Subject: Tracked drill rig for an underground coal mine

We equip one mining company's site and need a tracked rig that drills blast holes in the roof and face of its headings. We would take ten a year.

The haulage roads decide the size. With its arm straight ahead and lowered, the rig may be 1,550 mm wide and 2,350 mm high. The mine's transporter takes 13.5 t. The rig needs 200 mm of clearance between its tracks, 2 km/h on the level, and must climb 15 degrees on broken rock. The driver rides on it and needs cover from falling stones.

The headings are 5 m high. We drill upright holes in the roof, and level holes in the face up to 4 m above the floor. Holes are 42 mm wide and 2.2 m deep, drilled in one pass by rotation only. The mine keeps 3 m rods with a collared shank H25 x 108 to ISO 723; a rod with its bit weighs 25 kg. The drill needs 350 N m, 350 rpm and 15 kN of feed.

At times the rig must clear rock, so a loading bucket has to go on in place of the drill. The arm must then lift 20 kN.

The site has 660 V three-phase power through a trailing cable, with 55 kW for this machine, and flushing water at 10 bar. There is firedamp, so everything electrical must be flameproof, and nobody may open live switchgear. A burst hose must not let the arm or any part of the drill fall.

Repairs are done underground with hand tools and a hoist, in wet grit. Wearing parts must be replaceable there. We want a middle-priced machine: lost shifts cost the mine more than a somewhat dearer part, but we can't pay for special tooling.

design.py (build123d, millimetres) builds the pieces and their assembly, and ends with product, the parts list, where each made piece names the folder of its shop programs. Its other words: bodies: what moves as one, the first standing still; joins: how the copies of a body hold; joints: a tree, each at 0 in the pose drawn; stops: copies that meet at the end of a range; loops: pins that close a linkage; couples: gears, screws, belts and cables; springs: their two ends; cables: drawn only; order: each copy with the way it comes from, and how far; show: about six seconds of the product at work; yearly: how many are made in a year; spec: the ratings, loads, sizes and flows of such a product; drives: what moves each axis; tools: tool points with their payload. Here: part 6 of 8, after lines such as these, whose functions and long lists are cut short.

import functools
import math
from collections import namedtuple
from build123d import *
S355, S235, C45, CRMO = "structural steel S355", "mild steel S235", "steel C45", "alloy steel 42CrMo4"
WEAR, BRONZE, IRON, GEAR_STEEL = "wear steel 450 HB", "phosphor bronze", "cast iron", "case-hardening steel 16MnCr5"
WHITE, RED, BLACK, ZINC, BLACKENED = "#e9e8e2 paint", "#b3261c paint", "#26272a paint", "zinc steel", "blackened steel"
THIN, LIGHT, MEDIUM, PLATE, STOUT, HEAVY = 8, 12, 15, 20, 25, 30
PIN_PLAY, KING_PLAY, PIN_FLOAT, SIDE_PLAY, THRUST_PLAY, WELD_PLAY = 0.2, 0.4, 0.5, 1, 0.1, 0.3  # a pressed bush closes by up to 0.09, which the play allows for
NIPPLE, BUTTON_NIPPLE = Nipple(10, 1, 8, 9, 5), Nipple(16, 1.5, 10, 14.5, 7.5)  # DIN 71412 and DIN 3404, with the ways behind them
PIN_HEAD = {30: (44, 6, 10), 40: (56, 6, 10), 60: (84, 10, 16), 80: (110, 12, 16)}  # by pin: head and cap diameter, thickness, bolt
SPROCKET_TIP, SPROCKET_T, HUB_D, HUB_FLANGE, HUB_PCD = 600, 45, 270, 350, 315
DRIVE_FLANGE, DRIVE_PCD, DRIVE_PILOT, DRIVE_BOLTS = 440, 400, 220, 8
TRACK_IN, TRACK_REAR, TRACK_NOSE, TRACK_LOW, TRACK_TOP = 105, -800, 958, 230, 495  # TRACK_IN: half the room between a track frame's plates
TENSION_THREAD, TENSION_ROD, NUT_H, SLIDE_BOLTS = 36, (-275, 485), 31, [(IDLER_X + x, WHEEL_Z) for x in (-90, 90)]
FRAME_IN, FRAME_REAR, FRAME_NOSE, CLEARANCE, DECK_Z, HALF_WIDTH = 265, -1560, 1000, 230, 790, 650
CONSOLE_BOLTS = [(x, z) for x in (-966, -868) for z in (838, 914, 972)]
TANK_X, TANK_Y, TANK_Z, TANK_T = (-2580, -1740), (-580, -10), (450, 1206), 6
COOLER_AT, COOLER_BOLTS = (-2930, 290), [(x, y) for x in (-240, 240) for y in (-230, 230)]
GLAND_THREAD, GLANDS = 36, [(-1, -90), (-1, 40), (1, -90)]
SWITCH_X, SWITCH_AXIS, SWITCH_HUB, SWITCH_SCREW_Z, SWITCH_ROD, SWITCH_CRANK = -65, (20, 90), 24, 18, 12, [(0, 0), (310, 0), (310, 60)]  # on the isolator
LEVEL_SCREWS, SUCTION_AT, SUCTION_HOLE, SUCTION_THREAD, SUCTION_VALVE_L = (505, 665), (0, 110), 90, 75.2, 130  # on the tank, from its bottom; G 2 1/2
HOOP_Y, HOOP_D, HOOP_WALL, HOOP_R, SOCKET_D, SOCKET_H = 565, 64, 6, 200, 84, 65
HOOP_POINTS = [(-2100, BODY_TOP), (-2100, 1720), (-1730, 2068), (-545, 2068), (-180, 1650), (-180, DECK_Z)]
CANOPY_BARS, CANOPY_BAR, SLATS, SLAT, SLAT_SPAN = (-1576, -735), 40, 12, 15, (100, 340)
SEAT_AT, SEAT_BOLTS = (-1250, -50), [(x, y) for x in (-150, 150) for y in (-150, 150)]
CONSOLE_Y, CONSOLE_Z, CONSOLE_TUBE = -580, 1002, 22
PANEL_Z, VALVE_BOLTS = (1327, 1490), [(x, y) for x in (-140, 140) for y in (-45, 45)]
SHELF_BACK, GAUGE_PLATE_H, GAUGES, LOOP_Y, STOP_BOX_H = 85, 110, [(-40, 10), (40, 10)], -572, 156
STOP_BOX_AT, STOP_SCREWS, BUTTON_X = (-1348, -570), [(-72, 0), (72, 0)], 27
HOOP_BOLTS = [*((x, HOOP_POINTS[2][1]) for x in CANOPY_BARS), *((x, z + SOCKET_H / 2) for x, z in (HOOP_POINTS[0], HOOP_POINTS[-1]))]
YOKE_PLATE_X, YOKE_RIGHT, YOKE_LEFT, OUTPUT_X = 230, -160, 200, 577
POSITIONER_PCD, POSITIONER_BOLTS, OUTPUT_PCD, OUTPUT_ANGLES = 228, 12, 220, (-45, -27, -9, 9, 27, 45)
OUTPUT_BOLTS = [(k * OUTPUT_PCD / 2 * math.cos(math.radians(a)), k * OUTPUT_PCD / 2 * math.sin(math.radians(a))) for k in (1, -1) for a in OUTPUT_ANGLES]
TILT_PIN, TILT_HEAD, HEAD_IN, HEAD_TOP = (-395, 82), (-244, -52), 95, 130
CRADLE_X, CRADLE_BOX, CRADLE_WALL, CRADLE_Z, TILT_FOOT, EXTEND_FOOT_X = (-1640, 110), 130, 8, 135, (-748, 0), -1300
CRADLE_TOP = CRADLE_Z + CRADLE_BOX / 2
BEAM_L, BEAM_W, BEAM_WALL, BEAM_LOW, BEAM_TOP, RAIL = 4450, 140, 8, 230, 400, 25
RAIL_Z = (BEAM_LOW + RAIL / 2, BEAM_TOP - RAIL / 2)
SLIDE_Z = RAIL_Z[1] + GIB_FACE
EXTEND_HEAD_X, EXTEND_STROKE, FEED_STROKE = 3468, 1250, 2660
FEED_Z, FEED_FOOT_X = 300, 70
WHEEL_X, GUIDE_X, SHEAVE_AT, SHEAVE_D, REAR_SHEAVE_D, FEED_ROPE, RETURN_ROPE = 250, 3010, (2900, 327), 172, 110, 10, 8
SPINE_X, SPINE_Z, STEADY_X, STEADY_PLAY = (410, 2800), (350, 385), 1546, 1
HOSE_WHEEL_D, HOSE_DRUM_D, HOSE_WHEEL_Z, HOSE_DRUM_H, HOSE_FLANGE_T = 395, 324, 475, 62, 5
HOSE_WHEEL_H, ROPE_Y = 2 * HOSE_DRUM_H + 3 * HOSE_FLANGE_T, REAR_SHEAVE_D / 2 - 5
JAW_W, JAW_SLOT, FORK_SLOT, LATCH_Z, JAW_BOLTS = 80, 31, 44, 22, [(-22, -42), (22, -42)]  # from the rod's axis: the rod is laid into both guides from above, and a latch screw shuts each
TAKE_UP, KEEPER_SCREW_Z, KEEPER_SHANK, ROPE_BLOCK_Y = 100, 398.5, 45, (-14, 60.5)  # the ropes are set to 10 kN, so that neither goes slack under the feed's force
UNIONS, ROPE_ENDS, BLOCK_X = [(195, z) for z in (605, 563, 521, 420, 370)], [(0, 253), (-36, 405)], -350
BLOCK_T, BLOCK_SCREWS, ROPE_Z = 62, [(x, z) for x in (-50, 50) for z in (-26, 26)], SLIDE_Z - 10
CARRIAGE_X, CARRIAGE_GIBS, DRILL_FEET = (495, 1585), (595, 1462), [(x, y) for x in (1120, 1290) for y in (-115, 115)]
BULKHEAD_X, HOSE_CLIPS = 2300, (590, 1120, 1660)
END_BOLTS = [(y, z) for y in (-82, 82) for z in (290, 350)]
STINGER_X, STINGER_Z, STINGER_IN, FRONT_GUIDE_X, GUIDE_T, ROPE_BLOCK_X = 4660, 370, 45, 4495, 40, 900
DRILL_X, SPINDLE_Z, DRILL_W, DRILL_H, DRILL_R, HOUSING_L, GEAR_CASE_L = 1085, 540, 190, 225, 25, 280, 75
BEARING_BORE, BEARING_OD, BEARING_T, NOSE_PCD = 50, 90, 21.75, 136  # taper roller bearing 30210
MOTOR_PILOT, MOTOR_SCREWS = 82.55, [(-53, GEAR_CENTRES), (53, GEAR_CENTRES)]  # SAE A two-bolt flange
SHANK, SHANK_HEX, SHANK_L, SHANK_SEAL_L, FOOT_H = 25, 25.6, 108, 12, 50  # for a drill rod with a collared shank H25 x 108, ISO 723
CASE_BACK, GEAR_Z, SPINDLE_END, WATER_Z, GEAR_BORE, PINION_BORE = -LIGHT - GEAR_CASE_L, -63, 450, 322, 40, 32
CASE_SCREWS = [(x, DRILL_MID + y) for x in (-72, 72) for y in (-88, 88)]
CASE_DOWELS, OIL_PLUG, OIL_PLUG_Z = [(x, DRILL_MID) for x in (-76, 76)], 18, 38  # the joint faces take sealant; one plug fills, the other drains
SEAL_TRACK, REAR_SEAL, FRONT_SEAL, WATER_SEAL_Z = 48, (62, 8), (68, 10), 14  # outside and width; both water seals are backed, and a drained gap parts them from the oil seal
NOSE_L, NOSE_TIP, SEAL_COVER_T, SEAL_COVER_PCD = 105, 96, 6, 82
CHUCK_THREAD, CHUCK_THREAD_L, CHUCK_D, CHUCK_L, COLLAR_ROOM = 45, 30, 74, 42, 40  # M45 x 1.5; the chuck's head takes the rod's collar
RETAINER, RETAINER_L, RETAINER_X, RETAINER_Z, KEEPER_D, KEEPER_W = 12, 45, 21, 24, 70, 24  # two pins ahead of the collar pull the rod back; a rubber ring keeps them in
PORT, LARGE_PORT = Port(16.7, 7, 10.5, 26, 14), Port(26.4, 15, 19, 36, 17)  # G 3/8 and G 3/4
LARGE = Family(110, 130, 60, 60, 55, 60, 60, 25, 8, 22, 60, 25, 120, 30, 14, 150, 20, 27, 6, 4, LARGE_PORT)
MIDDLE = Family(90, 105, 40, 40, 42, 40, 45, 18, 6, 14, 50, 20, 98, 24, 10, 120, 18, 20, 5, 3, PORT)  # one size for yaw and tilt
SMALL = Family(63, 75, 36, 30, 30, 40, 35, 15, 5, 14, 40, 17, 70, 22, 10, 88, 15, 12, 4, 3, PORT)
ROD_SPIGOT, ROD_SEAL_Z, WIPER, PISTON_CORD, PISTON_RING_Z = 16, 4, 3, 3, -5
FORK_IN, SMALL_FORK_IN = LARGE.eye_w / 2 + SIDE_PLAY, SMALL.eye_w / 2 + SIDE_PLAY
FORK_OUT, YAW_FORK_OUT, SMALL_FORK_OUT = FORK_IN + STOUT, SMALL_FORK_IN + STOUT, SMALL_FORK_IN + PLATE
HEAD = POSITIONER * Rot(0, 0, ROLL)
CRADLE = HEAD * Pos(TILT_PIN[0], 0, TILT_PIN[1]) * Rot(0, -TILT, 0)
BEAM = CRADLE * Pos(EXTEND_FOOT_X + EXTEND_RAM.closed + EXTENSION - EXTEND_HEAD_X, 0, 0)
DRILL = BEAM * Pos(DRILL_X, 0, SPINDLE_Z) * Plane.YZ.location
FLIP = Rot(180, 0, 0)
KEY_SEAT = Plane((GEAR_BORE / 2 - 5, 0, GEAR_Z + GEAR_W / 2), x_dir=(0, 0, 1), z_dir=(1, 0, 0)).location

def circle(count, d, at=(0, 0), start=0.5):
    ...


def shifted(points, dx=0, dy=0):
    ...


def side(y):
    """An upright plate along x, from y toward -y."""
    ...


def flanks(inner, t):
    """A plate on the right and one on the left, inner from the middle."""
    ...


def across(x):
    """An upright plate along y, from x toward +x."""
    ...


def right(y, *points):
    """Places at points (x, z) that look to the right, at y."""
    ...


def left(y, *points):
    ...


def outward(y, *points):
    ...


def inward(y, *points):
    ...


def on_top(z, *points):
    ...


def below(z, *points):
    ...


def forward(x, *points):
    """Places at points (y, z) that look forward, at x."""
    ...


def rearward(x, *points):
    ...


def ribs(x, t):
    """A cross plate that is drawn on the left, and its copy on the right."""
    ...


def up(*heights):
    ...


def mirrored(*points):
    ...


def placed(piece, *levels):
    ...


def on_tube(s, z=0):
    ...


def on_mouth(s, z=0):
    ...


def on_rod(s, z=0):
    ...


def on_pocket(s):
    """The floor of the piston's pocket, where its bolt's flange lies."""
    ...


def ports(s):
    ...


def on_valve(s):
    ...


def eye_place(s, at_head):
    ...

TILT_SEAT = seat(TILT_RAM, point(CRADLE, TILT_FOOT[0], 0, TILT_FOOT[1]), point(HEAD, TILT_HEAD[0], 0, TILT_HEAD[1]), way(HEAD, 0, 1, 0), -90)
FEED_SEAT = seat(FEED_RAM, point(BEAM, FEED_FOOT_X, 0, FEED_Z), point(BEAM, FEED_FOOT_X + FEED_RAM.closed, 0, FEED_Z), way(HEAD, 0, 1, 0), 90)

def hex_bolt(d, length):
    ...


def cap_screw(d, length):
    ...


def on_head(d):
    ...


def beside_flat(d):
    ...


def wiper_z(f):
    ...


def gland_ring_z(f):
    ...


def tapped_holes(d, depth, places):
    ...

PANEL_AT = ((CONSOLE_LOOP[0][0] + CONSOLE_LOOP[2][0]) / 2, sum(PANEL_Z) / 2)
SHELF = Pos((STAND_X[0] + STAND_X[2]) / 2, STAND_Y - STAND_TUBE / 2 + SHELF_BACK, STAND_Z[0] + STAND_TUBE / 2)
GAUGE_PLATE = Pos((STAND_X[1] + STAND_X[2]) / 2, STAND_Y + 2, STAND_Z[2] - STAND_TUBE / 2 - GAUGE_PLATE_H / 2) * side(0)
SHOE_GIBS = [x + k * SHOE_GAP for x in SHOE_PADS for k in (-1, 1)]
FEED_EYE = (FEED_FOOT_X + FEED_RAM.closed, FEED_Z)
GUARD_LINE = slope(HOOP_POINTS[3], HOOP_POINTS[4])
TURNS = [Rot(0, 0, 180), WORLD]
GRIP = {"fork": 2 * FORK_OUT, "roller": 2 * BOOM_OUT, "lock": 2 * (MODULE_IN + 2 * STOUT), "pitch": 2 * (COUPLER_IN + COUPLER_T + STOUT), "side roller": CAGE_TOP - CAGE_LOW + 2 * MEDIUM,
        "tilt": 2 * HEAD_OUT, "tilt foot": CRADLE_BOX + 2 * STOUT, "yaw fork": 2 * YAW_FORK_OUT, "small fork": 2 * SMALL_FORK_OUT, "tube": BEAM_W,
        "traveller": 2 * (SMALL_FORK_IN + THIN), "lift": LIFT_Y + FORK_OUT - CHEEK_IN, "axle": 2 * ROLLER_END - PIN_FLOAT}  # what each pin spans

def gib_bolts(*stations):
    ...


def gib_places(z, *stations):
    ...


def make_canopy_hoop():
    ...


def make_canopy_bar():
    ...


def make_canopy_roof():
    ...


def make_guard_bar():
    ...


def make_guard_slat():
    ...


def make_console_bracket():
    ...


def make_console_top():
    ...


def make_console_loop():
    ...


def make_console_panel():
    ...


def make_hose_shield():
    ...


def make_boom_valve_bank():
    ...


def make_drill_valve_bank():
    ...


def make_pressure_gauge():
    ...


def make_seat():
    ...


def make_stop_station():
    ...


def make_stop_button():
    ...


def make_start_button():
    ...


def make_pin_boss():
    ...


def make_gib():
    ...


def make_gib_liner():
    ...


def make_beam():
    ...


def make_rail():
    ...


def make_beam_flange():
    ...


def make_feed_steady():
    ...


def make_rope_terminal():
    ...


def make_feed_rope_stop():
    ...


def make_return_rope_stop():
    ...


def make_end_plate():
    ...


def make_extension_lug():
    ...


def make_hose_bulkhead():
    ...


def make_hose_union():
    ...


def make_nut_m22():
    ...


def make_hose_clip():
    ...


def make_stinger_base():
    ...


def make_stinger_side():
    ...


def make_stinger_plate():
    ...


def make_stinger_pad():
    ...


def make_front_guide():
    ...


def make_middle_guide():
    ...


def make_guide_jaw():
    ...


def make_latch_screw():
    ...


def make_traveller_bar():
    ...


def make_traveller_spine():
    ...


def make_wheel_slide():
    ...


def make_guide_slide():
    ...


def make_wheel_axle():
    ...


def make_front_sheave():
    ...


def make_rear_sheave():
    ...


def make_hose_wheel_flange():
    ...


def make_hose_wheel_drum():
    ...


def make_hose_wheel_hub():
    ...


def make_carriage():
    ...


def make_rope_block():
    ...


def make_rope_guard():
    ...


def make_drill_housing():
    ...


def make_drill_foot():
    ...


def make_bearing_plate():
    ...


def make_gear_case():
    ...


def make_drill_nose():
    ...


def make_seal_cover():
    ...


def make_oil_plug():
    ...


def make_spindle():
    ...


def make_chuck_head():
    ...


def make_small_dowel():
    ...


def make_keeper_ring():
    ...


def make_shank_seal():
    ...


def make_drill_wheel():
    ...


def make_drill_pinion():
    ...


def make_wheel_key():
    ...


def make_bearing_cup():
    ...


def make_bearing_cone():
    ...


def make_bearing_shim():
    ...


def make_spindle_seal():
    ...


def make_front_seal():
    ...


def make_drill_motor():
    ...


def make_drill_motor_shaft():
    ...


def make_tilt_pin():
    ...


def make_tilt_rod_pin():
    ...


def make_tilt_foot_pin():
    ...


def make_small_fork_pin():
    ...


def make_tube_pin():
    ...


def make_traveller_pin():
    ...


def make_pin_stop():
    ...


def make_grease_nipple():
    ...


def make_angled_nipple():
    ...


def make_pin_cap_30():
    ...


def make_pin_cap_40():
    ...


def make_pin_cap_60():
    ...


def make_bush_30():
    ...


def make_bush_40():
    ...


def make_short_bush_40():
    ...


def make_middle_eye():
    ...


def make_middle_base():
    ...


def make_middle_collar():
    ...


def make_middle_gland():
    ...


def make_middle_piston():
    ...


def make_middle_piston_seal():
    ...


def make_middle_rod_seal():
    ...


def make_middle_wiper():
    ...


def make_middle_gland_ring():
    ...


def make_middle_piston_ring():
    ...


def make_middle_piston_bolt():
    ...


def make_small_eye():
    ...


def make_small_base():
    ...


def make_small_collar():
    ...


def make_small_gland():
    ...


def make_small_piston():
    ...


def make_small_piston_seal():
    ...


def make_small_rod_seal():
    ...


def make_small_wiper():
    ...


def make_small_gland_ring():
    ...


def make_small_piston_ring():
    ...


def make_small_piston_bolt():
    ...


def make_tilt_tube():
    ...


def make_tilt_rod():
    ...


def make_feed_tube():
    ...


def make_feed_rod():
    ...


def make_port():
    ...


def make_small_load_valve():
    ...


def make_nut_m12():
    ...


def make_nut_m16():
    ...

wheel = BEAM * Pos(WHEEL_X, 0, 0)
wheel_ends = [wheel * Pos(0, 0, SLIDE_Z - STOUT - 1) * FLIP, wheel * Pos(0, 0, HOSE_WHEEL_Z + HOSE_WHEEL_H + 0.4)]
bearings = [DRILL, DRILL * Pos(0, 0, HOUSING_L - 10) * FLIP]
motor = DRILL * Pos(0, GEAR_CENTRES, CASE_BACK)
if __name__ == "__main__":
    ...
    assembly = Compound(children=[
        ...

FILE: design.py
        *placed(make_tube_pin(), CRADLE, left(-BEAM_W / 2, (EXTEND_FOOT_X, CRADLE_Z))),  # Tube pin
        *placed(make_grease_nipple(), CRADLE, left(-BEAM_W / 2, (EXTEND_FOOT_X, CRADLE_Z)), on_head(30)),  # Grease nipple
        *placed(make_pin_cap_30(), CRADLE, left(-BEAM_W / 2, (EXTEND_FOOT_X, CRADLE_Z)), up(BEAM_W + PIN_FLOAT)),  # Pin cap 30
        *placed(hex_bolt(10, 20), CRADLE, left(-BEAM_W / 2, (EXTEND_FOOT_X, CRADLE_Z)), up(BEAM_W + PIN_FLOAT + PIN_HEAD[30][1])),  # Bolt M10x20
        *placed(make_tilt_pin(), HEAD, left(-GRIP["tilt"] / 2, TILT_PIN)),  # Tilt pin
        *placed(make_grease_nipple(), HEAD, left(-GRIP["tilt"] / 2, TILT_PIN), on_head(60)),  # Grease nipple
        *placed(make_pin_stop(), HEAD, left(-GRIP["tilt"] / 2, TILT_PIN), beside_flat(60)),  # Pin stop
        *placed(make_pin_cap_60(), HEAD, left(-GRIP["tilt"] / 2, TILT_PIN), up(GRIP["tilt"] + PIN_FLOAT)),  # Pin cap 60
        *placed(hex_bolt(16, 35), HEAD, left(-GRIP["tilt"] / 2, TILT_PIN), up(GRIP["tilt"] + PIN_FLOAT + PIN_HEAD[60][1])),  # Bolt M16x35
        # Tilt cylinder
        *placed(make_tilt_tube(), on_tube(TILT_SEAT)),  # Tilt tube
        *placed(make_middle_base(), on_tube(TILT_SEAT)),  # Middle base
        *placed(make_middle_collar(), on_mouth(TILT_SEAT)),  # Middle collar
        *placed(make_middle_eye(), eye_place(TILT_SEAT, False)),  # Middle eye
        *placed(make_port(), ports(TILT_SEAT)),  # Port
        *placed(make_small_load_valve(), on_valve(TILT_SEAT)),  # Small load valve
        *placed(make_bush_40(), eye_place(TILT_SEAT, False)),  # Bush 40
        *placed(make_tilt_rod(), on_rod(TILT_SEAT)),  # Tilt rod
        *placed(make_middle_eye(), eye_place(TILT_SEAT, True)),  # Middle eye
        *placed(make_bush_40(), eye_place(TILT_SEAT, True)),  # Bush 40
        *placed(make_middle_gland(), on_mouth(TILT_SEAT)),  # Middle gland
        *placed(make_middle_rod_seal(), on_mouth(TILT_SEAT, ROD_SEAL_Z)),  # Middle rod seal
        *placed(make_middle_wiper(), on_mouth(TILT_SEAT, wiper_z(MIDDLE))),  # Middle wiper
        *placed(make_middle_gland_ring(), on_mouth(TILT_SEAT, gland_ring_z(MIDDLE))),  # Middle gland ring
        *placed(make_middle_piston(), on_rod(TILT_SEAT, ROD_SPIGOT)),  # Middle piston
        *placed(make_middle_piston_seal(), on_rod(TILT_SEAT, ROD_SPIGOT - MIDDLE.piston / 2 - MIDDLE.seal)),  # Middle piston seal
        *placed(make_middle_piston_ring(), on_rod(TILT_SEAT, ROD_SPIGOT + PISTON_RING_Z)),  # Middle piston ring
        *placed(make_middle_piston_bolt(), on_pocket(TILT_SEAT)),  # Middle piston bolt
        *placed(make_tilt_rod_pin(), HEAD, left(-GRIP["tilt"] / 2, TILT_HEAD)),  # Tilt rod pin
        *placed(make_grease_nipple(), HEAD, left(-GRIP["tilt"] / 2, TILT_HEAD), on_head(40)),  # Grease nipple
        *placed(make_pin_stop(), HEAD, left(-GRIP["tilt"] / 2, TILT_HEAD), beside_flat(40)),  # Pin stop
        *placed(make_pin_cap_40(), HEAD, left(-GRIP["tilt"] / 2, TILT_HEAD), up(GRIP["tilt"] + PIN_FLOAT)),  # Pin cap 40
        *placed(hex_bolt(10, 20), HEAD, left(-GRIP["tilt"] / 2, TILT_HEAD), up(GRIP["tilt"] + PIN_FLOAT + PIN_HEAD[40][1])),  # Bolt M10x20
        *placed(make_tilt_foot_pin(), CRADLE, left(-GRIP["tilt foot"] / 2, TILT_FOOT)),  # Tilt foot pin
        *placed(make_grease_nipple(), CRADLE, left(-GRIP["tilt foot"] / 2, TILT_FOOT), on_head(40)),  # Grease nipple
        *placed(make_pin_stop(), CRADLE, left(-GRIP["tilt foot"] / 2, TILT_FOOT), beside_flat(40)),  # Pin stop
        *placed(make_pin_cap_40(), CRADLE, left(-GRIP["tilt foot"] / 2, TILT_FOOT), up(GRIP["tilt foot"] + PIN_FLOAT)),  # Pin cap 40
        *placed(hex_bolt(10, 20), CRADLE, left(-GRIP["tilt foot"] / 2, TILT_FOOT), up(GRIP["tilt foot"] + PIN_FLOAT + PIN_HEAD[40][1])),  # Bolt M10x20
        # Feed beam
        *placed(make_beam(), BEAM, up(BEAM_LOW)),  # Beam
        *placed(make_rail(), BEAM, up(*RAIL_Z), on_top(0, *mirrored((0, (BEAM_W + RAIL) / 2)))),  # Rail
        *placed(make_beam_flange(), BEAM, [across(-MEDIUM), across(BEAM_L)]),  # Beam flange
        *placed(make_extension_lug(), BEAM, flanks(SMALL_FORK_IN, PLATE)),  # Extension lug
        *placed(make_pin_boss(), BEAM, outward(SMALL_FORK_IN, (FEED_FOOT_X, FEED_Z))),  # Pin boss
        *placed(make_hose_bulkhead(), BEAM, across(BULKHEAD_X)),  # Hose bulkhead
        *placed(make_hose_clip(), BEAM, [across(x) for x in HOSE_CLIPS], Pos(BEAM_W / 2, sum(RAIL_Z) / 2)),  # Hose clip
        *placed(make_hose_union(), BEAM, forward(BULKHEAD_X, *UNIONS)),  # Hose union
        *placed(make_nut_m22(), BEAM, forward(BULKHEAD_X + MEDIUM, *UNIONS)),  # Nut M22
        *placed(make_rope_terminal(), BEAM, forward(0, ROPE_ENDS[0])),  # Rope terminal
        *placed(make_nut_m16(), BEAM, forward(0, ROPE_ENDS[0])),  # Nut M16
        *placed(make_nut_m16(), BEAM, rearward(-MEDIUM, ROPE_ENDS[0])),  # Nut M16
        # Traveller and hose wheel
        *placed(make_wheel_slide(), BEAM, up(SLIDE_Z)),  # Wheel slide
        *placed(make_rope_guard(), wheel, up(SLIDE_Z - MEDIUM)),  # Rope guard
        *placed(make_traveller_bar(), BEAM, flanks(SMALL_FORK_IN, THIN)),  # Traveller bar
        *placed(make_traveller_spine(), BEAM, forward(SPINE_X[0], (0, sum(SPINE_Z) / 2)), Rot(0, 0, 90)),  # Traveller spine
        *placed(make_guide_slide(), BEAM, up(SLIDE_Z)),  # Guide slide
        *placed(make_middle_guide(), BEAM, across(GUIDE_X - GUIDE_T / 2)),  # Middle guide
        *placed(make_wheel_axle(), wheel),  # Wheel axle
        *placed(make_guide_jaw(), BEAM, up(SPINDLE_Z), across(GUIDE_X - GUIDE_T / 2 - STOUT)),  # Guide jaw
        *placed(hex_bolt(12, 50), BEAM, up(SPINDLE_Z), rearward(GUIDE_X - GUIDE_T / 2 - STOUT, *JAW_BOLTS)),  # Bolt M12x50
        *placed(make_latch_screw(), BEAM, right(-JAW_W / 2, (GUIDE_X - GUIDE_T / 2 - STOUT / 2, SPINDLE_Z + LATCH_Z))),  # Latch screw
        *placed(make_front_sheave(), BEAM, left(-SMALL.eye_w / 2, SHEAVE_AT)),  # Front sheave
        *placed(make_bush_30(), BEAM, left(-SMALL.eye_w / 2, SHEAVE_AT)),  # Bush 30
        *placed(make_traveller_pin(), BEAM, left(-SMALL_FORK_IN - THIN, SHEAVE_AT)),  # Traveller pin
        *placed(make_angled_nipple(), BEAM, left(-SMALL_FORK_IN - THIN, SHEAVE_AT), on_head(30), Rot(0, 0, 90)),  # Angled nipple
        *placed(make_pin_cap_30(), BEAM, left(-SMALL_FORK_IN - THIN, SHEAVE_AT), up(2 * (SMALL_FORK_IN + THIN) + PIN_FLOAT)),  # Pin cap 30
        *placed(hex_bolt(10, 20), BEAM, left(-SMALL_FORK_IN - THIN, SHEAVE_AT), up(2 * (SMALL_FORK_IN + THIN) + PIN_FLOAT + PIN_HEAD[30][1])),  # Bolt M10x20
        *placed(make_rear_sheave(), wheel, up(SLIDE_Z - STOUT - 0.5)),  # Rear sheave
        *placed(make_short_bush_40(), wheel, up(SLIDE_Z - STOUT - 0.5)),  # Short bush 40
        *placed(make_pin_cap_40(), wheel_ends[0]),  # Pin cap 40
        *placed(hex_bolt(10, 20), wheel_ends[0], up(PIN_HEAD[40][1])),  # Bolt M10x20
        # Feed cylinder
        *placed(make_feed_tube(), on_tube(FEED_SEAT)),  # Feed tube
        *placed(make_small_base(), on_tube(FEED_SEAT)),  # Small base
        *placed(make_small_collar(), on_mouth(FEED_SEAT)),  # Small collar
        *placed(make_small_eye(), eye_place(FEED_SEAT, False)),  # Small eye
        *placed(make_port(), ports(FEED_SEAT)),  # Port
        *placed(make_bush_30(), eye_place(FEED_SEAT, False)),  # Bush 30
        *placed(make_feed_rod(), on_rod(FEED_SEAT)),  # Feed rod
        *placed(make_small_eye(), eye_place(FEED_SEAT, True)),  # Small eye
        *placed(make_bush_30(), eye_place(FEED_SEAT, True)),  # Bush 30
        *placed(make_small_gland(), on_mouth(FEED_SEAT)),  # Small gland
        *placed(make_small_rod_seal(), on_mouth(FEED_SEAT, ROD_SEAL_Z)),  # Small rod seal
        *placed(make_small_wiper(), on_mouth(FEED_SEAT, wiper_z(SMALL))),  # Small wiper
        *placed(make_small_gland_ring(), on_mouth(FEED_SEAT, gland_ring_z(SMALL))),  # Small gland ring
        *placed(make_small_piston(), on_rod(FEED_SEAT, ROD_SPIGOT)),  # Small piston
        *placed(make_small_piston_seal(), on_rod(FEED_SEAT, ROD_SPIGOT - SMALL.piston / 2 - SMALL.seal)),  # Small piston seal
        *placed(make_small_piston_ring(), on_rod(FEED_SEAT, ROD_SPIGOT + PISTON_RING_Z)),  # Small piston ring
        *placed(make_small_piston_bolt(), on_pocket(FEED_SEAT)),  # Small piston bolt
        *placed(make_traveller_pin(), BEAM, left(-SMALL_FORK_IN - THIN, FEED_EYE)),  # Traveller pin
        *placed(make_angled_nipple(), BEAM, left(-SMALL_FORK_IN - THIN, FEED_EYE), on_head(30), Rot(0, 0, 90)),  # Angled nipple
        *placed(make_pin_cap_30(), BEAM, left(-SMALL_FORK_IN - THIN, FEED_EYE), up(2 * (SMALL_FORK_IN + THIN) + PIN_FLOAT)),  # Pin cap 30
        *placed(hex_bolt(10, 20), BEAM, left(-SMALL_FORK_IN - THIN, FEED_EYE), up(2 * (SMALL_FORK_IN + THIN) + PIN_FLOAT + PIN_HEAD[30][1])),  # Bolt M10x20
        *placed(make_tube_pin(), BEAM, left(-BEAM_W / 2, (FEED_FOOT_X, FEED_Z))),  # Tube pin
        *placed(make_grease_nipple(), BEAM, left(-BEAM_W / 2, (FEED_FOOT_X, FEED_Z)), on_head(30)),  # Grease nipple
        *placed(make_pin_cap_30(), BEAM, left(-BEAM_W / 2, (FEED_FOOT_X, FEED_Z)), up(BEAM_W + PIN_FLOAT)),  # Pin cap 30
        *placed(hex_bolt(10, 20), BEAM, left(-BEAM_W / 2, (FEED_FOOT_X, FEED_Z)), up(BEAM_W + PIN_FLOAT + PIN_HEAD[30][1])),  # Bolt M10x20
        *placed(make_feed_steady(), BEAM, up(FEED_Z), ribs(STEADY_X - PLATE / 2, PLATE)),  # Feed steady
        *placed(hex_bolt(10, 20), BEAM, outward(BEAM_W / 2, (STEADY_X, FEED_Z))),  # Bolt M10x20
        *placed(make_gib(), BEAM, gib_places(RAIL_Z[1], WHEEL_X, GUIDE_X)),  # Gib
        *placed(make_gib_liner(), BEAM, gib_places(RAIL_Z[1], WHEEL_X, GUIDE_X)),  # Gib liner
        *placed(hex_bolt(12, 50), BEAM, on_top(SLIDE_Z + MEDIUM, *gib_bolts(WHEEL_X, GUIDE_X))),  # Bolt M12x50
        *placed(make_hose_wheel_hub(), wheel, up(HOSE_WHEEL_Z)),  # Hose wheel hub
        *placed(make_hose_wheel_flange(), wheel, [Pos(0, 0, HOSE_WHEEL_Z + k * (HOSE_DRUM_H + HOSE_FLANGE_T)) for k in range(3)]),  # Hose wheel flange
        *placed(make_hose_wheel_drum(), wheel, [Pos(0, 0, HOSE_WHEEL_Z + HOSE_FLANGE_T + k * (HOSE_DRUM_H + HOSE_FLANGE_T)) for k in range(2)]),  # Hose wheel drum
        *placed(make_bush_40(), wheel, up(HOSE_WHEEL_Z, HOSE_WHEEL_Z + HOSE_WHEEL_H - 40)),  # Bush 40
        *placed(make_pin_cap_40(), wheel_ends[1]),  # Pin cap 40
        *placed(hex_bolt(10, 20), wheel_ends[1], up(PIN_HEAD[40][1])),  # Bolt M10x20
        # Carriage and drill
        *placed(make_carriage(), BEAM, up(SLIDE_Z)),  # Carriage
        *placed(make_rope_block(), BEAM, across(ROPE_BLOCK_X)),  # Rope block
        *placed(make_feed_rope_stop(), BEAM, rearward(ROPE_BLOCK_X, (0, ROPE_Z))),  # Feed rope stop
        *placed(make_return_rope_stop(), BEAM, forward(ROPE_BLOCK_X + STOUT, (ROPE_Y, ROPE_Z))),  # Return rope stop
        *placed(cap_screw(8, 70), BEAM, right(ROPE_BLOCK_Y[0], (ROPE_BLOCK_X + STOUT / 2, KEEPER_SCREW_Z))),  # Cap screw M8x70
        *placed(make_gib(), BEAM, gib_places(RAIL_Z[1], *CARRIAGE_GIBS)),  # Gib
        *placed(make_gib_liner(), BEAM, gib_places(RAIL_Z[1], *CARRIAGE_GIBS)),  # Gib liner
        *placed(hex_bolt(12, 50), BEAM, on_top(SLIDE_Z + PLATE, *gib_bolts(*CARRIAGE_GIBS))),  # Bolt M12x50
        *placed(make_drill_housing(), DRILL),  # Drill housing
        *placed(make_drill_foot(), BEAM, on_top(SLIDE_Z + PLATE, *DRILL_FEET)),  # Drill foot
        *placed(make_spindle(), DRILL),  # Spindle
        *placed(make_bearing_cone(), bearings),  # Bearing cone
        *placed(make_wheel_key(), DRILL * KEY_SEAT),  # Wheel key
        *placed(make_bearing_cup(), bearings),  # Bearing cup

        *placed(make_small_dowel(), DRILL, on_top(-(RETAINER_L + LIGHT) / 2, *CASE_DOWELS)),  # Dowel 12x45
        *placed(make_bearing_plate(), DRILL, up(-LIGHT)),  # Bearing plate
        *placed(make_drill_wheel(), DRILL, up(GEAR_Z)),  # Drill wheel
        *placed(make_pin_cap_40(), DRILL, below(GEAR_Z, (0, 0))),  # Pin cap 40
        *placed(hex_bolt(10, 20), DRILL, below(GEAR_Z - PIN_HEAD[40][1], (0, 0))),  # Bolt M10x20
        *placed(make_gear_case(), DRILL, up(CASE_BACK)),  # Gear case
        *placed(make_oil_plug(), DRILL, TURNS, forward(DRILL_W / 2, (0, CASE_BACK + OIL_PLUG_Z))),  # Oil plug
        *placed(hex_bolt(12, 100), DRILL, below(CASE_BACK, *CASE_SCREWS)),  # Bolt M12x100
        *placed(make_drill_motor(), motor),  # Drill motor
        *placed(make_drill_motor_shaft(), motor, TURNS[0]),  # Drill motor shaft
        *placed(make_drill_pinion(), motor, up(GEAR_Z - CASE_BACK), TURNS[0]),  # Drill pinion
        *placed(cap_screw(12, 40), DRILL, below(CASE_BACK - 16, *MOTOR_SCREWS)),  # Cap screw M12x40
        *placed(make_bearing_shim(), DRILL, up(HOUSING_L - 10)),  # Bearing shim
        *placed(make_drill_nose(), DRILL, up(HOUSING_L)),  # Drill nose
        *placed(make_port(), DRILL, rearward(-56, (0, WATER_Z))),  # Port
        *placed(make_spindle_seal(), DRILL, [Pos(0, 0, HOUSING_L) * FLIP, Pos(0, 0, HOUSING_L + WATER_SEAL_Z)]),  # Spindle seal
        *placed(make_front_seal(), DRILL, below(HOUSING_L + NOSE_L, (0, 0))),  # Front seal
        *placed(make_seal_cover(), DRILL, up(HOUSING_L + NOSE_L)),  # Seal cover
        *placed(cap_screw(6, 16), DRILL, on_top(HOUSING_L + NOSE_L + SEAL_COVER_T, *circle(4, SEAL_COVER_PCD))),  # Cap screw M6x16
        *placed(cap_screw(10, 40), DRILL, on_top(HOUSING_L + 23, *circle(6, NOSE_PCD))),  # Cap screw M10x40
        *placed(make_shank_seal(), DRILL, up(SPINDLE_END - SHANK_L - SHANK_SEAL_L)),  # Shank seal
        *placed(make_chuck_head(), DRILL, up(SPINDLE_END)),  # Chuck head
        *placed(make_small_dowel(), DRILL, up(SPINDLE_END), left(-RETAINER_L / 2, (-RETAINER_X, RETAINER_Z), (RETAINER_X, RETAINER_Z))),  # Dowel 12x45
        *placed(make_keeper_ring(), DRILL, up(SPINDLE_END + RETAINER_Z - KEEPER_W / 2)),  # Keeper ring
        *placed(hex_bolt(16, 70), BEAM, on_top(SLIDE_Z + PLATE + FOOT_H, *DRILL_FEET)),  # Bolt M16x70
        # Beam ends
        *placed(make_return_rope_stop(), BEAM, forward(BEAM_L + MEDIUM, ROPE_ENDS[1])),  # Return rope stop
        *placed(make_end_plate(), BEAM, across(-MEDIUM - STOUT)),  # End plate
        *placed(hex_bolt(12, 50), BEAM, rearward(-MEDIUM - STOUT, *END_BOLTS)),  # Bolt M12x50
        *placed(make_stinger_base(), BEAM, across(BEAM_L + MEDIUM)),  # Stinger base
        *placed(make_stinger_side(), BEAM, flanks(STINGER_IN, MEDIUM)),  # Stinger side
        *placed(make_front_guide(), BEAM, across(FRONT_GUIDE_X)),  # Front guide
        *placed(make_stinger_plate(), BEAM, forward(STINGER_X, (0, STINGER_Z))),  # Stinger plate
        *placed(make_guide_jaw(), BEAM, up(SPINDLE_Z), across(FRONT_GUIDE_X - STOUT)),  # Guide jaw
        *placed(hex_bolt(12, 50), BEAM, up(SPINDLE_Z), rearward(FRONT_GUIDE_X - STOUT, *JAW_BOLTS)),  # Bolt M12x50
        *placed(make_latch_screw(), BEAM, right(-JAW_W / 2, (FRONT_GUIDE_X - STOUT / 2, SPINDLE_Z + LATCH_Z))),  # Latch screw
        *placed(make_stinger_pad(), BEAM, forward(STINGER_X + MEDIUM, (0, STINGER_Z))),  # Stinger pad
        *placed(hex_bolt(12, 30), BEAM, forward(BEAM_L + 2 * MEDIUM, *END_BOLTS)),  # Bolt M12x30
        *placed(make_gib(), CRADLE, gib_places(RAIL_Z[0], *SHOE_GIBS), FLIP),  # Gib
        *placed(make_gib_liner(), CRADLE, gib_places(RAIL_Z[0], *SHOE_GIBS), FLIP),  # Gib liner
        *placed(hex_bolt(12, 50), CRADLE, below(CRADLE_TOP, *gib_bolts(*SHOE_GIBS))),  # Bolt M12x50
        *placed(make_small_fork_pin(), BEAM, left(-SMALL_FORK_OUT, (EXTEND_HEAD_X, CRADLE_Z))),  # Small fork pin
        *placed(make_grease_nipple(), BEAM, left(-SMALL_FORK_OUT, (EXTEND_HEAD_X, CRADLE_Z)), on_head(30)),  # Grease nipple
        *placed(make_pin_cap_30(), BEAM, left(-SMALL_FORK_OUT, (EXTEND_HEAD_X, CRADLE_Z)), up(2 * SMALL_FORK_OUT + PIN_FLOAT)),  # Pin cap 30
        *placed(hex_bolt(10, 20), BEAM, left(-SMALL_FORK_OUT, (EXTEND_HEAD_X, CRADLE_Z)), up(2 * SMALL_FORK_OUT + PIN_FLOAT + PIN_HEAD[30][1])),  # Bolt M10x20
        # Driver's place
        *placed(make_seat(), on_top(DECK_Z + 40, SEAT_AT)),  # Seat
        *placed(cap_screw(12, 40), on_top(DECK_Z + 48, *shifted(SEAT_BOLTS, *SEAT_AT))),  # Cap screw M12x40
        *placed(make_stop_station(), on_top(DECK_Z, STOP_BOX_AT)),  # Stop station
        *placed(make_stop_button(), on_top(DECK_Z + STOP_BOX_H, STOP_BOX_AT), Pos(-BUTTON_X, 0)),  # Stop button
        *placed(make_start_button(), on_top(DECK_Z + STOP_BOX_H, STOP_BOX_AT), Pos(BUTTON_X, 0)),  # Start button
        *placed(hex_bolt(10, 30), on_top(DECK_Z + 8, *shifted(STOP_SCREWS, *STOP_BOX_AT))),  # Bolt M10x30
        *placed(make_console_top(), up(CONSOLE_Z)),  # Console top
        *placed(make_console_bracket(), side(CONSOLE_Y)),  # Console bracket
        *placed(make_console_loop(), side(LOOP_Y)),  # Console loop
        *placed(make_console_panel(), right(LOOP_Y + 2.5, PANEL_AT)),  # Console panel
        *placed(make_hose_shield(), side(LOOP_Y + 2.5)),  # Hose shield
        *placed(make_boom_valve_bank(), left(LOOP_Y + 2.5, PANEL_AT), TURNS[0]),  # Boom valve bank
        *placed(hex_bolt(10, 20), right(LOOP_Y - 2.5, *shifted(VALVE_BOLTS, *PANEL_AT))),  # Bolt M10x20
        *placed(hex_bolt(12, 30), right(CONSOLE_Y - THIN, *CONSOLE_BOLTS)),  # Bolt M12x30
        *placed(make_drill_valve_bank(), SHELF, up(6)),  # Drill valve bank
        *placed(hex_bolt(10, 20), SHELF, below(0, *VALVE_BOLTS)),  # Bolt M10x20
        *placed(make_pressure_gauge(), GAUGE_PLATE, below(0, *GAUGES)),  # Pressure gauge
        *placed(make_nut_m12(), GAUGE_PLATE, on_top(4, *GAUGES)),  # Nut M12
        # Canopy
        *placed(make_canopy_hoop(), [side(-HOOP_Y), side(HOOP_Y)]),  # Canopy hoop
        *placed(make_canopy_bar(), left(HOOP_D / 2 - HOOP_Y, *HOOP_BOLTS[:2])),  # Canopy bar
        *placed(make_guard_bar(), GUARD_LINE, left(HOOP_D / 2 - HOOP_Y, *[(s, 0) for s in SLAT_SPAN])),  # Guard bar
        *placed(hex_bolt(12, 100), outward(HOOP_Y + HOOP_D / 2, *HOOP_BOLTS[:2])),  # Bolt M12x100
        *placed(make_canopy_roof(), up(HOOP_POINTS[2][1] + CANOPY_BAR / 2)),  # Canopy roof
        *placed(make_guard_slat(), GUARD_LINE, forward(SLAT_SPAN[0] + 10, *[((k / (SLATS + 1) - 0.5) * (2 * HOOP_Y - HOOP_D), 0) for k in range(1, SLATS + 1)])),  # Guard slat
        *placed(hex_bolt(12, 100), outward(HOOP_Y + SOCKET_D / 2, *HOOP_BOLTS[2:])),  # Bolt M12x100
        *placed(make_nut_m12(), inward(HOOP_Y - SOCKET_D / 2, *HOOP_BOLTS[2:])),  # Nut M12
    ])


# ---- Materials and finishes of the made pieces, and what is bought
MADE = {
    (S355, WHITE): ["Frame floor", "Frame side", "Frame web", "King shelf", "King boss", "Nose plate", "Frame bulkhead", "Deck", "Glacis", "Rear track pad", "Front track pad",
        "Tail track pad", "Deck doubler", "Fender cheek", "Anchor cheek", "Anchor post", "Anchor lug", "Hoop socket", "Seat rail", "Short stand post", "Tall stand post",
        "Stand riser", "Long stand rail", "Step rail", "Top stand rail", "Outer track plate", "Inner track plate", "Track top", "Track flange", "Track gusset", "Window sill", "Tension wall",
        "Roller guard", "Guard tie", "Chain skid", "Yoke arm", "Yoke slide", "Axle keeper", "Yoke bridge", "Yoke seat", "Slide cover", "Right side plate",
        "Left side plate", "Sprocket guard", "Body floor", "Body wall", "Body front", "Body back", "Roof ledge", "Motor bed", "Starter wall", "Side plate pad",
        "Front roof", "Rear roof", "Lid post", "Tail lug", "Motor rail", "Bell flange", "Spigot ring", "Bell tube", "Pump plate", "Starter back", "Starter case",
        "Starter flange", "Starter door", "Interlock plate", "Interlock bar", "Switch boss", "Interlock stud", "Hinge lug", "Console loop", "Column base", "Column deck", "King keeper", "Column cheek", "Column web", "Trunnion boss",
        "Toe boss", "Toe lug", "Swing ear", "Boom side", "Boom top", "Boom bottom", "Boom belly", "Boom tail", "Tail fork", "Pivot boss", "Lift boss", "Lift lug",
        "Lug rib", "Lug cap", "Cage shelf", "Cage end", "Cage web", "Upper cage rib", "Lower cage rib", "Mouth plate", "Inner side", "Inner top", "Inner floor",
        "Cylinder fork", "Head plate", "Head boss", "Rear hood", "Top hood", "Chin plate", "Head base", "Head side", "Head top", "Head bridge", "Tilt boss", "Eye boss", "Tilt hub", "Pin boss",
        "Cradle tube", "Cradle steady", "Tilt lug", "Cradle lug", "Shoe pad", "Pin stop", "Gib", "Beam", "Beam flange", "Feed steady", "End plate", "Extension lug", "Hose bulkhead",
        "Stinger base", "Stinger side", "Stinger plate", "Front guide", "Middle guide", "Traveller bar", "Traveller spine", "Wheel slide", "Rope guard", "Guide slide", "Wheel axle",
        "Hose wheel hub", "Large eye", "Large base", "Large collar", "Middle eye", "Middle base", "Middle collar", "Small eye", "Small base", "Small collar", "Swing tube",
        "Lift tube", "Tele tube", "Pitch tube", "Yaw tube", "Tilt tube", "Extend tube", "Feed tube"],
    (S235, WHITE): ["Fender liner", "Valve shelf", "Gauge plate", "Track cover", "Filter hatch", "Cooler lid", "Lid rib", "Vent panel", "Tank shell", "Tank side", "Level pad",
        "Tank end", "Tank baffle", "Tank lid", "Cleaning cover", "Tank skid", "Rating plate", "Warning plate", "Door handle", "Canopy hoop", "Canopy bar", "Canopy roof", "Guard bar",
        "Guard slat", "Console bracket", "Console top", "Console panel", "Hose shield", "Hose hoop", "Hose wheel flange", "Hose wheel drum"],
    (C45, BLACK): ["Track roller"],
    (CRMO, ZINC): ["Roller axle", "Idler axle", "Fork pin", "Roller pin", "Pitch pin", "Side roller pin", "Tilt pin", "Tilt rod pin", "Tilt foot pin", "Yaw fork pin", "Small fork pin", "Tube pin", "Traveller pin",
        "Short flanged pin", "Long flanged pin"],
    (S355, "#8f99a3 paint"): ["Roller block"],
    (S355, BLACK): ["Idler web", "Idler tread", "Idler hub"],
    (S355, ZINC): ["Spring seat", "Pin cap 30", "Pin cap 40", "Pin cap 60", "Pin cap 80"],
    ("spring steel", BLACK): ["Recoil spring"],
    (WEAR, BLACK): ["Sprocket", "Guide jaw"],
    (S235, ZINC): ["Isolator handle", "Interlock cam"],
    ("FR4", "green"): ["Control board"],
    (S355, "steel"): ["King post", "Rail"],
    (BRONZE, "bronze"): ["Thrust ring", "Yaw washer", "Gib liner", "Bush 30", "Bush 40", "Short bush 40", "Bush 60", "Bush 80", "Trunnion bush", "King bush"],
    (CRMO, WHITE): ["Trunnion"],
    (C45, BLACKENED): ["Boom roller", "Side roller"],
    (S355, RED): ["Coupler side", "Coupler boss", "Coupler wall", "Coupler lug", "Coupler rib", "Coupler bar", "Right module cheek", "Left module cheek", "Lock boss", "Module wall",
        "Module ear", "Inner ear", "Ear web", "Ear boss", "Module horn", "Yaw fork", "Yoke plate", "Yoke cheek", "Yoke boss", "Yoke wall", "Lever wall", "Yaw lever", "Carriage",
        "Rope block", "Drill housing", "Drill foot", "Bearing plate", "Gear case", "Drill nose", "Seal cover"],
    (CRMO, BLACKENED): ["Chuck head", "Spindle"],
    (C45, ZINC): ["Front sheave", "Rear sheave"],
    (GEAR_STEEL, "steel"): ["Drill wheel", "Drill pinion"],
    (CRMO, RED): ["Lock pin"],
    (IRON, WHITE): ["Large gland", "Middle gland", "Small gland"],
    (IRON, "cast iron"): ["Large piston", "Middle piston", "Small piston"],
    (S355, "chrome"): ["Swing rod", "Lift rod", "Tele rod", "Pitch rod", "Yaw rod", "Tilt rod", "Extend rod", "Feed rod"],
}
PIECES = {name: {"folder": name.lower().replace(" ", "_"), "material": material, "finish": finish} for (material, finish), names in MADE.items() for name in names}
PIECES["Red pin stop"] = PIECES["Pin stop"] | {"finish": RED}
PIECES["Large collar"]["threads"] = [{"male": False, "d": LARGE.thread, "pitch": 2, "from": [0, 0, LARGE.thread_l], "to": [0, 0, 0]}]
PIECES["Large gland"]["threads"] = [{"male": True, "d": LARGE.thread, "pitch": 2, "from": [0, 0, 2], "to": [0, 0, LARGE.thread_l - 6]}]
PIECES["Middle collar"]["threads"] = [{"male": False, "d": MIDDLE.thread, "pitch": 2, "from": [0, 0, MIDDLE.thread_l], "to": [0, 0, 0]}]
PIECES["Middle gland"]["threads"] = [{"male": True, "d": MIDDLE.thread, "pitch": 2, "from": [0, 0, 2], "to": [0, 0, MIDDLE.thread_l - 6]}]
PIECES["Small collar"]["threads"] = [{"male": False, "d": SMALL.thread, "pitch": 2, "from": [0, 0, SMALL.thread_l], "to": [0, 0, 0]}]
PIECES["Small gland"]["threads"] = [{"male": True, "d": SMALL.thread, "pitch": 2, "from": [0, 0, 2], "to": [0, 0, SMALL.thread_l - 6]}]
PIECES["Spindle"]["threads"] = [{"male": True, "d": CHUCK_THREAD, "pitch": 1.5, "from": [0, 0, SPINDLE_END], "to": [0, 0, SPINDLE_END - CHUCK_THREAD_L - 3]}]
PIECES["Chuck head"]["threads"] = [{"male": False, "d": CHUCK_THREAD, "pitch": 1.5, "from": [0, 0, -CHUCK_THREAD_L], "to": [0, 0, 0]}]
PIECES |= {f"Bolt {size}": {"bought": f"ISO4017 {size}", "finish": ZINC} for size in "M10x20 M10x30 M12x30 M12x50 M12x100 M16x35 M16x45 M16x70 M20x50 M24x50 M24x70".split()}
PIECES |= {f"Cap screw {size}": {"bought": f"ISO4762 {size}", "finish": ZINC} for size in "M4x8 M6x16 M8x10 M8x70 M10x40 M12x40 M16x45".split()}
PIECES |= {
    "Lashing ring": {"bought": "weld-on lashing ring 3 t, with its saddle", "material": "steel", "finish": WHITE, "grams": 1400},
    "Tension rod": {"bought": "threaded rod M36 x 760, 8.8", "material": "steel", "finish": ZINC, "grams": 5200,
        "threads": [{"male": True, "d": TENSION_THREAD, "pitch": 4, "from": [0, 0, TENSION_ROD[0]], "to": [0, 0, TENSION_ROD[1]]}]},
    "Tension nut": {"bought": "hexagon nut M36, ISO 4032", "material": "steel", "finish": ZINC, "grams": 390,
        "threads": [{"male": False, "d": TENSION_THREAD, "pitch": 4, "from": [0, 0, NUT_H], "to": [0, 0, 0]}]},
    "Travel motor": {"bought": "travel drive 12 kN m at 200 bar: two-speed axial piston motor 85/45 cm3, planetary gearbox 52:1, spring-applied brake", "material": "steel", "finish": BLACK, "grams": 62000},
    "Travel hub": {"bought": "travel drive 12 kN m at 200 bar: two-speed axial piston motor 85/45 cm3, planetary gearbox 52:1, spring-applied brake", "material": "steel", "finish": BLACK, "grams": 68000,
        "threads": tapped_holes(16, 28, on_top(TRACK_IN - SPROCKET_T / 2, *circle(DRIVE_BOLTS, HUB_PCD)))},
    "Track": {"bought": "track group: sealed chain of 135 pitch, 41 links, with 340 triple-grouser shoes and master pin", "material": "steel", "finish": "#3a3835 paint", "grams": 425000},
    "Grommet": {"bought": "rubber cable bush for a 40 hole in a 20 wall", "material": "rubber", "finish": "black rubber", "grams": 30},
    "Suction port": {"bought": "weld-on tank port, 2.5 inch BSPP", "material": "steel", "finish": ZINC, "grams": 1100,
        "threads": [{"male": False, "d": SUCTION_THREAD, "pitch": 2.309, "from": [0, 0, 25], "to": [0, 0, -TANK_T]}]},
    "Return filter": {"bought": "tank-top return filter 250 l/min, 10 micron", "material": "aluminium", "finish": BLACK, "grams": 5200},
    "Filler": {"bought": "filler and breather with strainer, long neck", "material": "steel", "finish": ZINC, "grams": 1500},
    "Level glass": {"bought": "oil level glass with its seals and a flameproof low-level and temperature switch, 24 V 1 A, with cast-in cable, certified for firedamp", "material": "brass", "finish": "#c9ccc8 paint", "grams": 1200},
    "Pump motor": {"bought": "flameproof motor 55 kW, 660/1140 V, 1475 rpm, frame 225 B35", "material": "cast iron", "finish": "#7d8a8f paint", "grams": 390000},
    "Motor rotor": {"bought": "flameproof motor 55 kW, 660/1140 V, 1475 rpm, frame 225 B35", "material": "steel", "finish": "steel", "grams": 130000},
    "Coupling": {"bought": "flexible jaw coupling 940 N m, keyed bores 65 and 32", "material": "steel", "finish": BLACKENED, "grams": 9500},
    "Pump": {"bought": "three-section gear pump 36 + 50 + 8 cm3, 200 bar, SAE C", "material": "cast iron", "finish": BLACK, "grams": 52000},
    "Pump shaft": {"bought": "three-section gear pump 36 + 50 + 8 cm3, 200 bar, SAE C", "material": "steel", "finish": "steel", "grams": 2300},
    "Oil cooler": {"bought": "oil cooler 20 kW with hydraulic fan", "material": "aluminium", "finish": BLACK, "grams": 34000,
        "threads": tapped_holes(12, 30, on_top(0, *COOLER_BOLTS))},
    "Earth lug": {"bought": "tube cable lug 25 mm2, M8", "material": "copper", "finish": "copper", "grams": 14},
    "Cable gland": {"bought": "flameproof cable gland M36 x 1.5, with a seal insert to suit its cables and a clamp", "material": "brass", "finish": "#c99a2e paint", "grams": 600,
        "threads": [{"male": True, "d": GLAND_THREAD, "pitch": 1.5, "from": [0, 0, 0], "to": [0, 0, -10]}]},
    "Contactor": {"bought": "vacuum contactor 1140 V 160 A, coil 24 V 10 W, with overload relay", "material": "bakelite", "finish": "dark grey plastic", "grams": 5500},
    "Control supply": {"bought": "control transformer and rectifier 660/1140 V to 24 V DC, 100 W, fused", "material": "bakelite", "finish": "dark grey plastic", "grams": 4200},
    "Isolator": {"bought": "rotary isolator switch 1140 V 125 A, three-pole, with detent and shrouded terminals", "material": "bakelite", "finish": "dark grey plastic", "grams": 2400},
    "Isolator hub": {"bought": "rotary isolator switch 1140 V 125 A, three-pole, with detent and shrouded terminals", "material": "steel", "finish": ZINC, "grams": 190,
        "threads": tapped_holes(6, 6, forward(SWITCH_HUB / 2, (0, SWITCH_SCREW_Z)))},
    "Board post": {"bought": "hexagon standoff M4 x 15, male and female", "material": "brass", "finish": "brass", "grams": 5,
        "threads": [{"male": True, "d": 4, "pitch": 0.7, "from": [0, 0, 0], "to": [0, 0, -8]}, *tapped_holes(4, 10, [Pos(0, 0, 15)])]},
    "Supply socket": {"bought": "flameproof plug and socket 1140 V 160 A, with earth, a pilot that parts first, and a lock that frees its key only with the plug out", "material": "steel", "finish": "#d99a1c paint", "grams": 5800,
        "threads": [{"male": False, "d": GLAND_THREAD, "pitch": 1.5, "from": [0, 0, 0], "to": [0, 0, 12]}]},
    "Supply plug": {"bought": "flameproof plug and socket 1140 V 160 A, with earth, a pilot that parts first, and a lock that frees its key only with the plug out", "material": "steel", "finish": "#a8928a paint", "grams": 7500},
    "Boom valve bank": {"bought": "six-section directional valve 120 l/min, 200 bar relief, spring-centred hand levers, cylinder spools metered to 90 l/min", "material": "cast iron", "finish": BLACK, "grams": 26000,
        "threads": tapped_holes(10, 22, below(0, *VALVE_BOLTS))},
    "Drill valve bank": {"bought": "valve bank 120 l/min, 200 bar relief: three work sections (yaw metered to 55 l/min out and 45 back, roll and tilt to 25) and three pilot sections, with spring-centred hand levers, carry-over port, water cock and a pilot cock for upright holes", "material": "cast iron", "finish": BLACK, "grams": 28000,
        "threads": tapped_holes(10, 22, below(0, *VALVE_BOLTS))},
    "Pressure gauge": {"bought": "back-entry pressure gauge 63, 250 bar, glycerine filled", "material": "stainless steel", "finish": "stainless steel", "grams": 220,
        "threads": [{"male": True, "d": 12, "pitch": 1.75, "from": [0, 0, 0], "to": [0, 0, -24]}]},
    "Seat": {"bought": "driver's seat, low back, flame-retardant, on a sprung base", "material": "steel", "finish": "black plastic", "grams": 19000},
    "Stop station": {"bought": "flameproof control station with a latching emergency stop, 2 NC, and a start button, 1 NO, 24 V 3 A", "material": "steel", "finish": WHITE, "grams": 3200},
    "Stop button": {"bought": "flameproof control station with a latching emergency stop, 2 NC, and a start button, 1 NO, 24 V 3 A", "material": "pa6", "finish": "red plastic", "grams": 40},
    "Start button": {"bought": "flameproof control station with a latching emergency stop, 2 NC, and a start button, 1 NO, 24 V 3 A", "material": "pa6", "finish": "green plastic", "grams": 20},
    "Boom manifold": {"bought": "boom manifold, 14 lines, with a bucket/drill diverter", "material": "steel", "finish": WHITE, "grams": 21000},
    "Diverter knob": {"bought": "boom manifold, 14 lines, with a bucket/drill diverter", "material": "pa6", "finish": "red plastic", "grams": 40},
    "Positioner": {"bought": "slew drive 16 kN m at 200 bar: orbital motor 100 cm3, planetary gearbox 68:1, spring-applied brake, counterbalance valve, cam valves that end its travel at +-180 degrees, output bearings", "material": "steel", "finish": "#4a1f26 paint", "grams": 74000,
        "threads": tapped_holes(16, 24, below(YOKE_PLATE_X + STOUT - OUTPUT_X, *circle(POSITIONER_BOLTS, POSITIONER_PCD)))},
    "Positioner shaft": {"bought": "slew drive 16 kN m at 200 bar: orbital motor 100 cm3, planetary gearbox 68:1, spring-applied brake, counterbalance valve, cam valves that end its travel at +-180 degrees, output bearings", "material": "steel", "finish": "#4a1f26 paint", "grams": 28000,
        "threads": tapped_holes(16, 28, on_top(0, *OUTPUT_BOLTS))},
    "Selector block": {"bought": "pilot-operated valve block 120 l/min: feed at 120 bar, extension out at 65 and back at 120 bar, by a further pilot line feed at 130 and extension out at 80 bar, both with load checks, rotation at 175 bar, and a water passage", "material": "steel", "finish": WHITE, "grams": 4600},
    "Rope terminal": {"bought": "swaged rope stud M16 x 150 for 10 mm wire rope", "material": "steel", "finish": ZINC, "grams": 310,
        "threads": [{"male": True, "d": 16, "pitch": 2, "from": [0, 0, TAKE_UP + 10], "to": [0, 0, -40]}]},
    "Feed rope stop": {"bought": "swaged stop sleeve for 10 mm wire rope", "material": "steel", "finish": ZINC, "grams": 50},
    "Return rope stop": {"bought": "swaged stop sleeve for 8 mm wire rope", "material": "steel", "finish": ZINC, "grams": 35},
    "Hose union": {"bought": "bulkhead hose union M22 x 1.5", "material": "steel", "finish": ZINC, "grams": 220,
        "threads": [{"male": True, "d": 22, "pitch": 1.5, "from": [0, 0, 0], "to": [0, 0, MEDIUM + 40]}]},
    "Nut M22": {"bought": "bulkhead lock nut M22 x 1.5", "material": "steel", "finish": ZINC, "grams": 35,
        "threads": [{"male": False, "d": 22, "pitch": 1.5, "from": [0, 0, 8], "to": [0, 0, 0]}]},
    "Hose clip": {"bought": "weld-on twin hose clamp for DN12", "material": "steel", "finish": WHITE, "grams": 160},
    "Stinger pad": {"bought": "rubber buffer 180 x 45 with M16 stud", "material": "rubber", "finish": "black rubber", "grams": 1900,
        "threads": [{"male": True, "d": 16, "pitch": 2, "from": [0, 0, 0], "to": [0, 0, -MEDIUM]}]},
    "Wheel key": {"bought": "parallel key DIN6885 A 12 x 8 x 45", "material": "steel C45", "finish": "steel", "grams": 32},
    "Bearing cup": {"bought": "taper roller bearing 30210, 50 x 90 x 21.75", "material": "bearing steel 100Cr6", "finish": "ground steel", "grams": 178},
    "Bearing cone": {"bought": "taper roller bearing 30210, 50 x 90 x 21.75", "material": "bearing steel 100Cr6", "finish": "ground steel", "grams": 362},
    "Bearing shim": {"bought": "shim ring 70 x 90 x 0.5, steel, DIN 988", "material": "steel", "finish": "steel", "grams": 10},
    "Spindle seal": {"bought": "pressure lip seal 48 x 62 x 8, NBR, 10 bar", "material": "rubber NBR", "finish": "black rubber", "grams": 25},
    "Drill motor": {"bought": "disc-valve orbital motor 125 cm3, 315 N m at 175 bar, 75 l/min, SAE A, keyed shaft 32 in taper roller bearings for 15 kN", "material": "cast iron", "finish": "#2f3136 paint", "grams": 9200},
    "Drill motor shaft": {"bought": "disc-valve orbital motor 125 cm3, 315 N m at 175 bar, 75 l/min, SAE A, keyed shaft 32 in taper roller bearings for 15 kN", "material": "steel", "finish": "steel", "grams": 1100},
    "Large piston seal": {"bought": "double-acting piston seal for a 110 bore, NBR", "material": "rubber NBR", "finish": "black rubber", "grams": 30},
    "Large rod seal": {"bought": "rod seal for a 60 rod, NBR", "material": "rubber NBR", "finish": "black rubber", "grams": 18},
    "Large wiper": {"bought": "wiper for a 60 rod, NBR", "material": "rubber NBR", "finish": "black rubber", "grams": 6},
    "Middle piston seal": {"bought": "double-acting piston seal for a 90 bore, NBR", "material": "rubber NBR", "finish": "black rubber", "grams": 8},
    "Middle rod seal": {"bought": "rod seal for a 40 rod, NBR", "material": "rubber NBR", "finish": "black rubber", "grams": 5},
    "Middle wiper": {"bought": "wiper for a 40 rod, NBR", "material": "rubber NBR", "finish": "black rubber", "grams": 4},
    "Small piston seal": {"bought": "double-acting piston seal for a 63 bore, NBR", "material": "rubber NBR", "finish": "black rubber", "grams": 8},
    "Small rod seal": {"bought": "rod seal for a 36 rod, NBR", "material": "rubber NBR", "finish": "black rubber", "grams": 5},
    "Small wiper": {"bought": "wiper for a 36 rod, NBR", "material": "rubber NBR", "finish": "black rubber", "grams": 3},
    **{name: {"bought": f"weld-on oil port {size}", "material": "steel", "finish": WHITE, "grams": grams,
        "threads": [{"male": False, "d": p.thread, "pitch": pitch, "from": [0, 0, p.height], "to": [0, 0, 3]}]}
       for name, size, p, pitch, grams in (("Port", "G 3/8", PORT, 1.337, 50), ("Large port", "G 3/4", LARGE_PORT, 1.814, 80))},
    "Load valve": {"bought": "dual counterbalance valve with cross pilots, banjo mounted, G 3/4, 150 l/min, pilot ratio 4.5, set to 325 bar", "material": "steel", "finish": ZINC, "grams": 1500,
        "threads": [{"male": True, "d": LARGE_PORT.thread, "pitch": 1.814, "from": [0, 0, 0], "to": [0, 0, 4 - LARGE_PORT.height]}]},
    "Small load valve": {"bought": "dual counterbalance valve with cross pilots, banjo mounted, G 3/8, 60 l/min, pilot ratio 4.5, set to 300 bar", "material": "steel", "finish": ZINC, "grams": 700,
        "threads": [{"male": True, "d": PORT.thread, "pitch": 1.337, "from": [0, 0, 0], "to": [0, 0, 4 - PORT.height]}]},
    "Countersunk screw M20x60": {"bought": "countersunk socket screw M20 x 60, ISO 10642", "material": "steel", "finish": BLACKENED, "grams": 165,
        "threads": [{"male": True, "d": 20, "pitch": 2.5, "from": [0, 0, -10], "to": [0, 0, -60]}]},
    "Grease nipple": {"bought": "grease nipple M10x1, DIN 71412 A, straight", "material": "zinc steel", "finish": ZINC, "grams": 6,
        "threads": [{"male": True, "d": NIPPLE.thread, "pitch": NIPPLE.pitch, "from": [0, 0, 0], "to": [0, 0, -5.5]}]},
    "Angled nipple": {"bought": "grease nipple M10x1, DIN 71412 C, 90 degrees", "material": "zinc steel", "finish": ZINC, "grams": 14.2,
        "threads": [{"male": True, "d": NIPPLE.thread, "pitch": NIPPLE.pitch, "from": [0, 0, 0], "to": [0, 0, -5.5]}]},
    "Button nipple": {"bought": "button-head grease nipple M16x1.5, DIN 3404", "material": "zinc steel", "finish": ZINC, "grams": 38,
        "threads": [{"male": True, "d": BUTTON_NIPPLE.thread, "pitch": BUTTON_NIPPLE.pitch, "from": [0, 0, 0], "to": [0, 0, -7]}]},
    "Roller seal": {"bought": "rotary shaft seal 40 x 62 x 7, type AS, nbr", "material": "rubber NBR", "finish": "black rubber", "grams": 27},
    "Idler seal": {"bought": "rotary shaft seal 60 x 80 x 8, type AS, nbr", "material": "rubber NBR", "finish": "black rubber", "grams": 42},
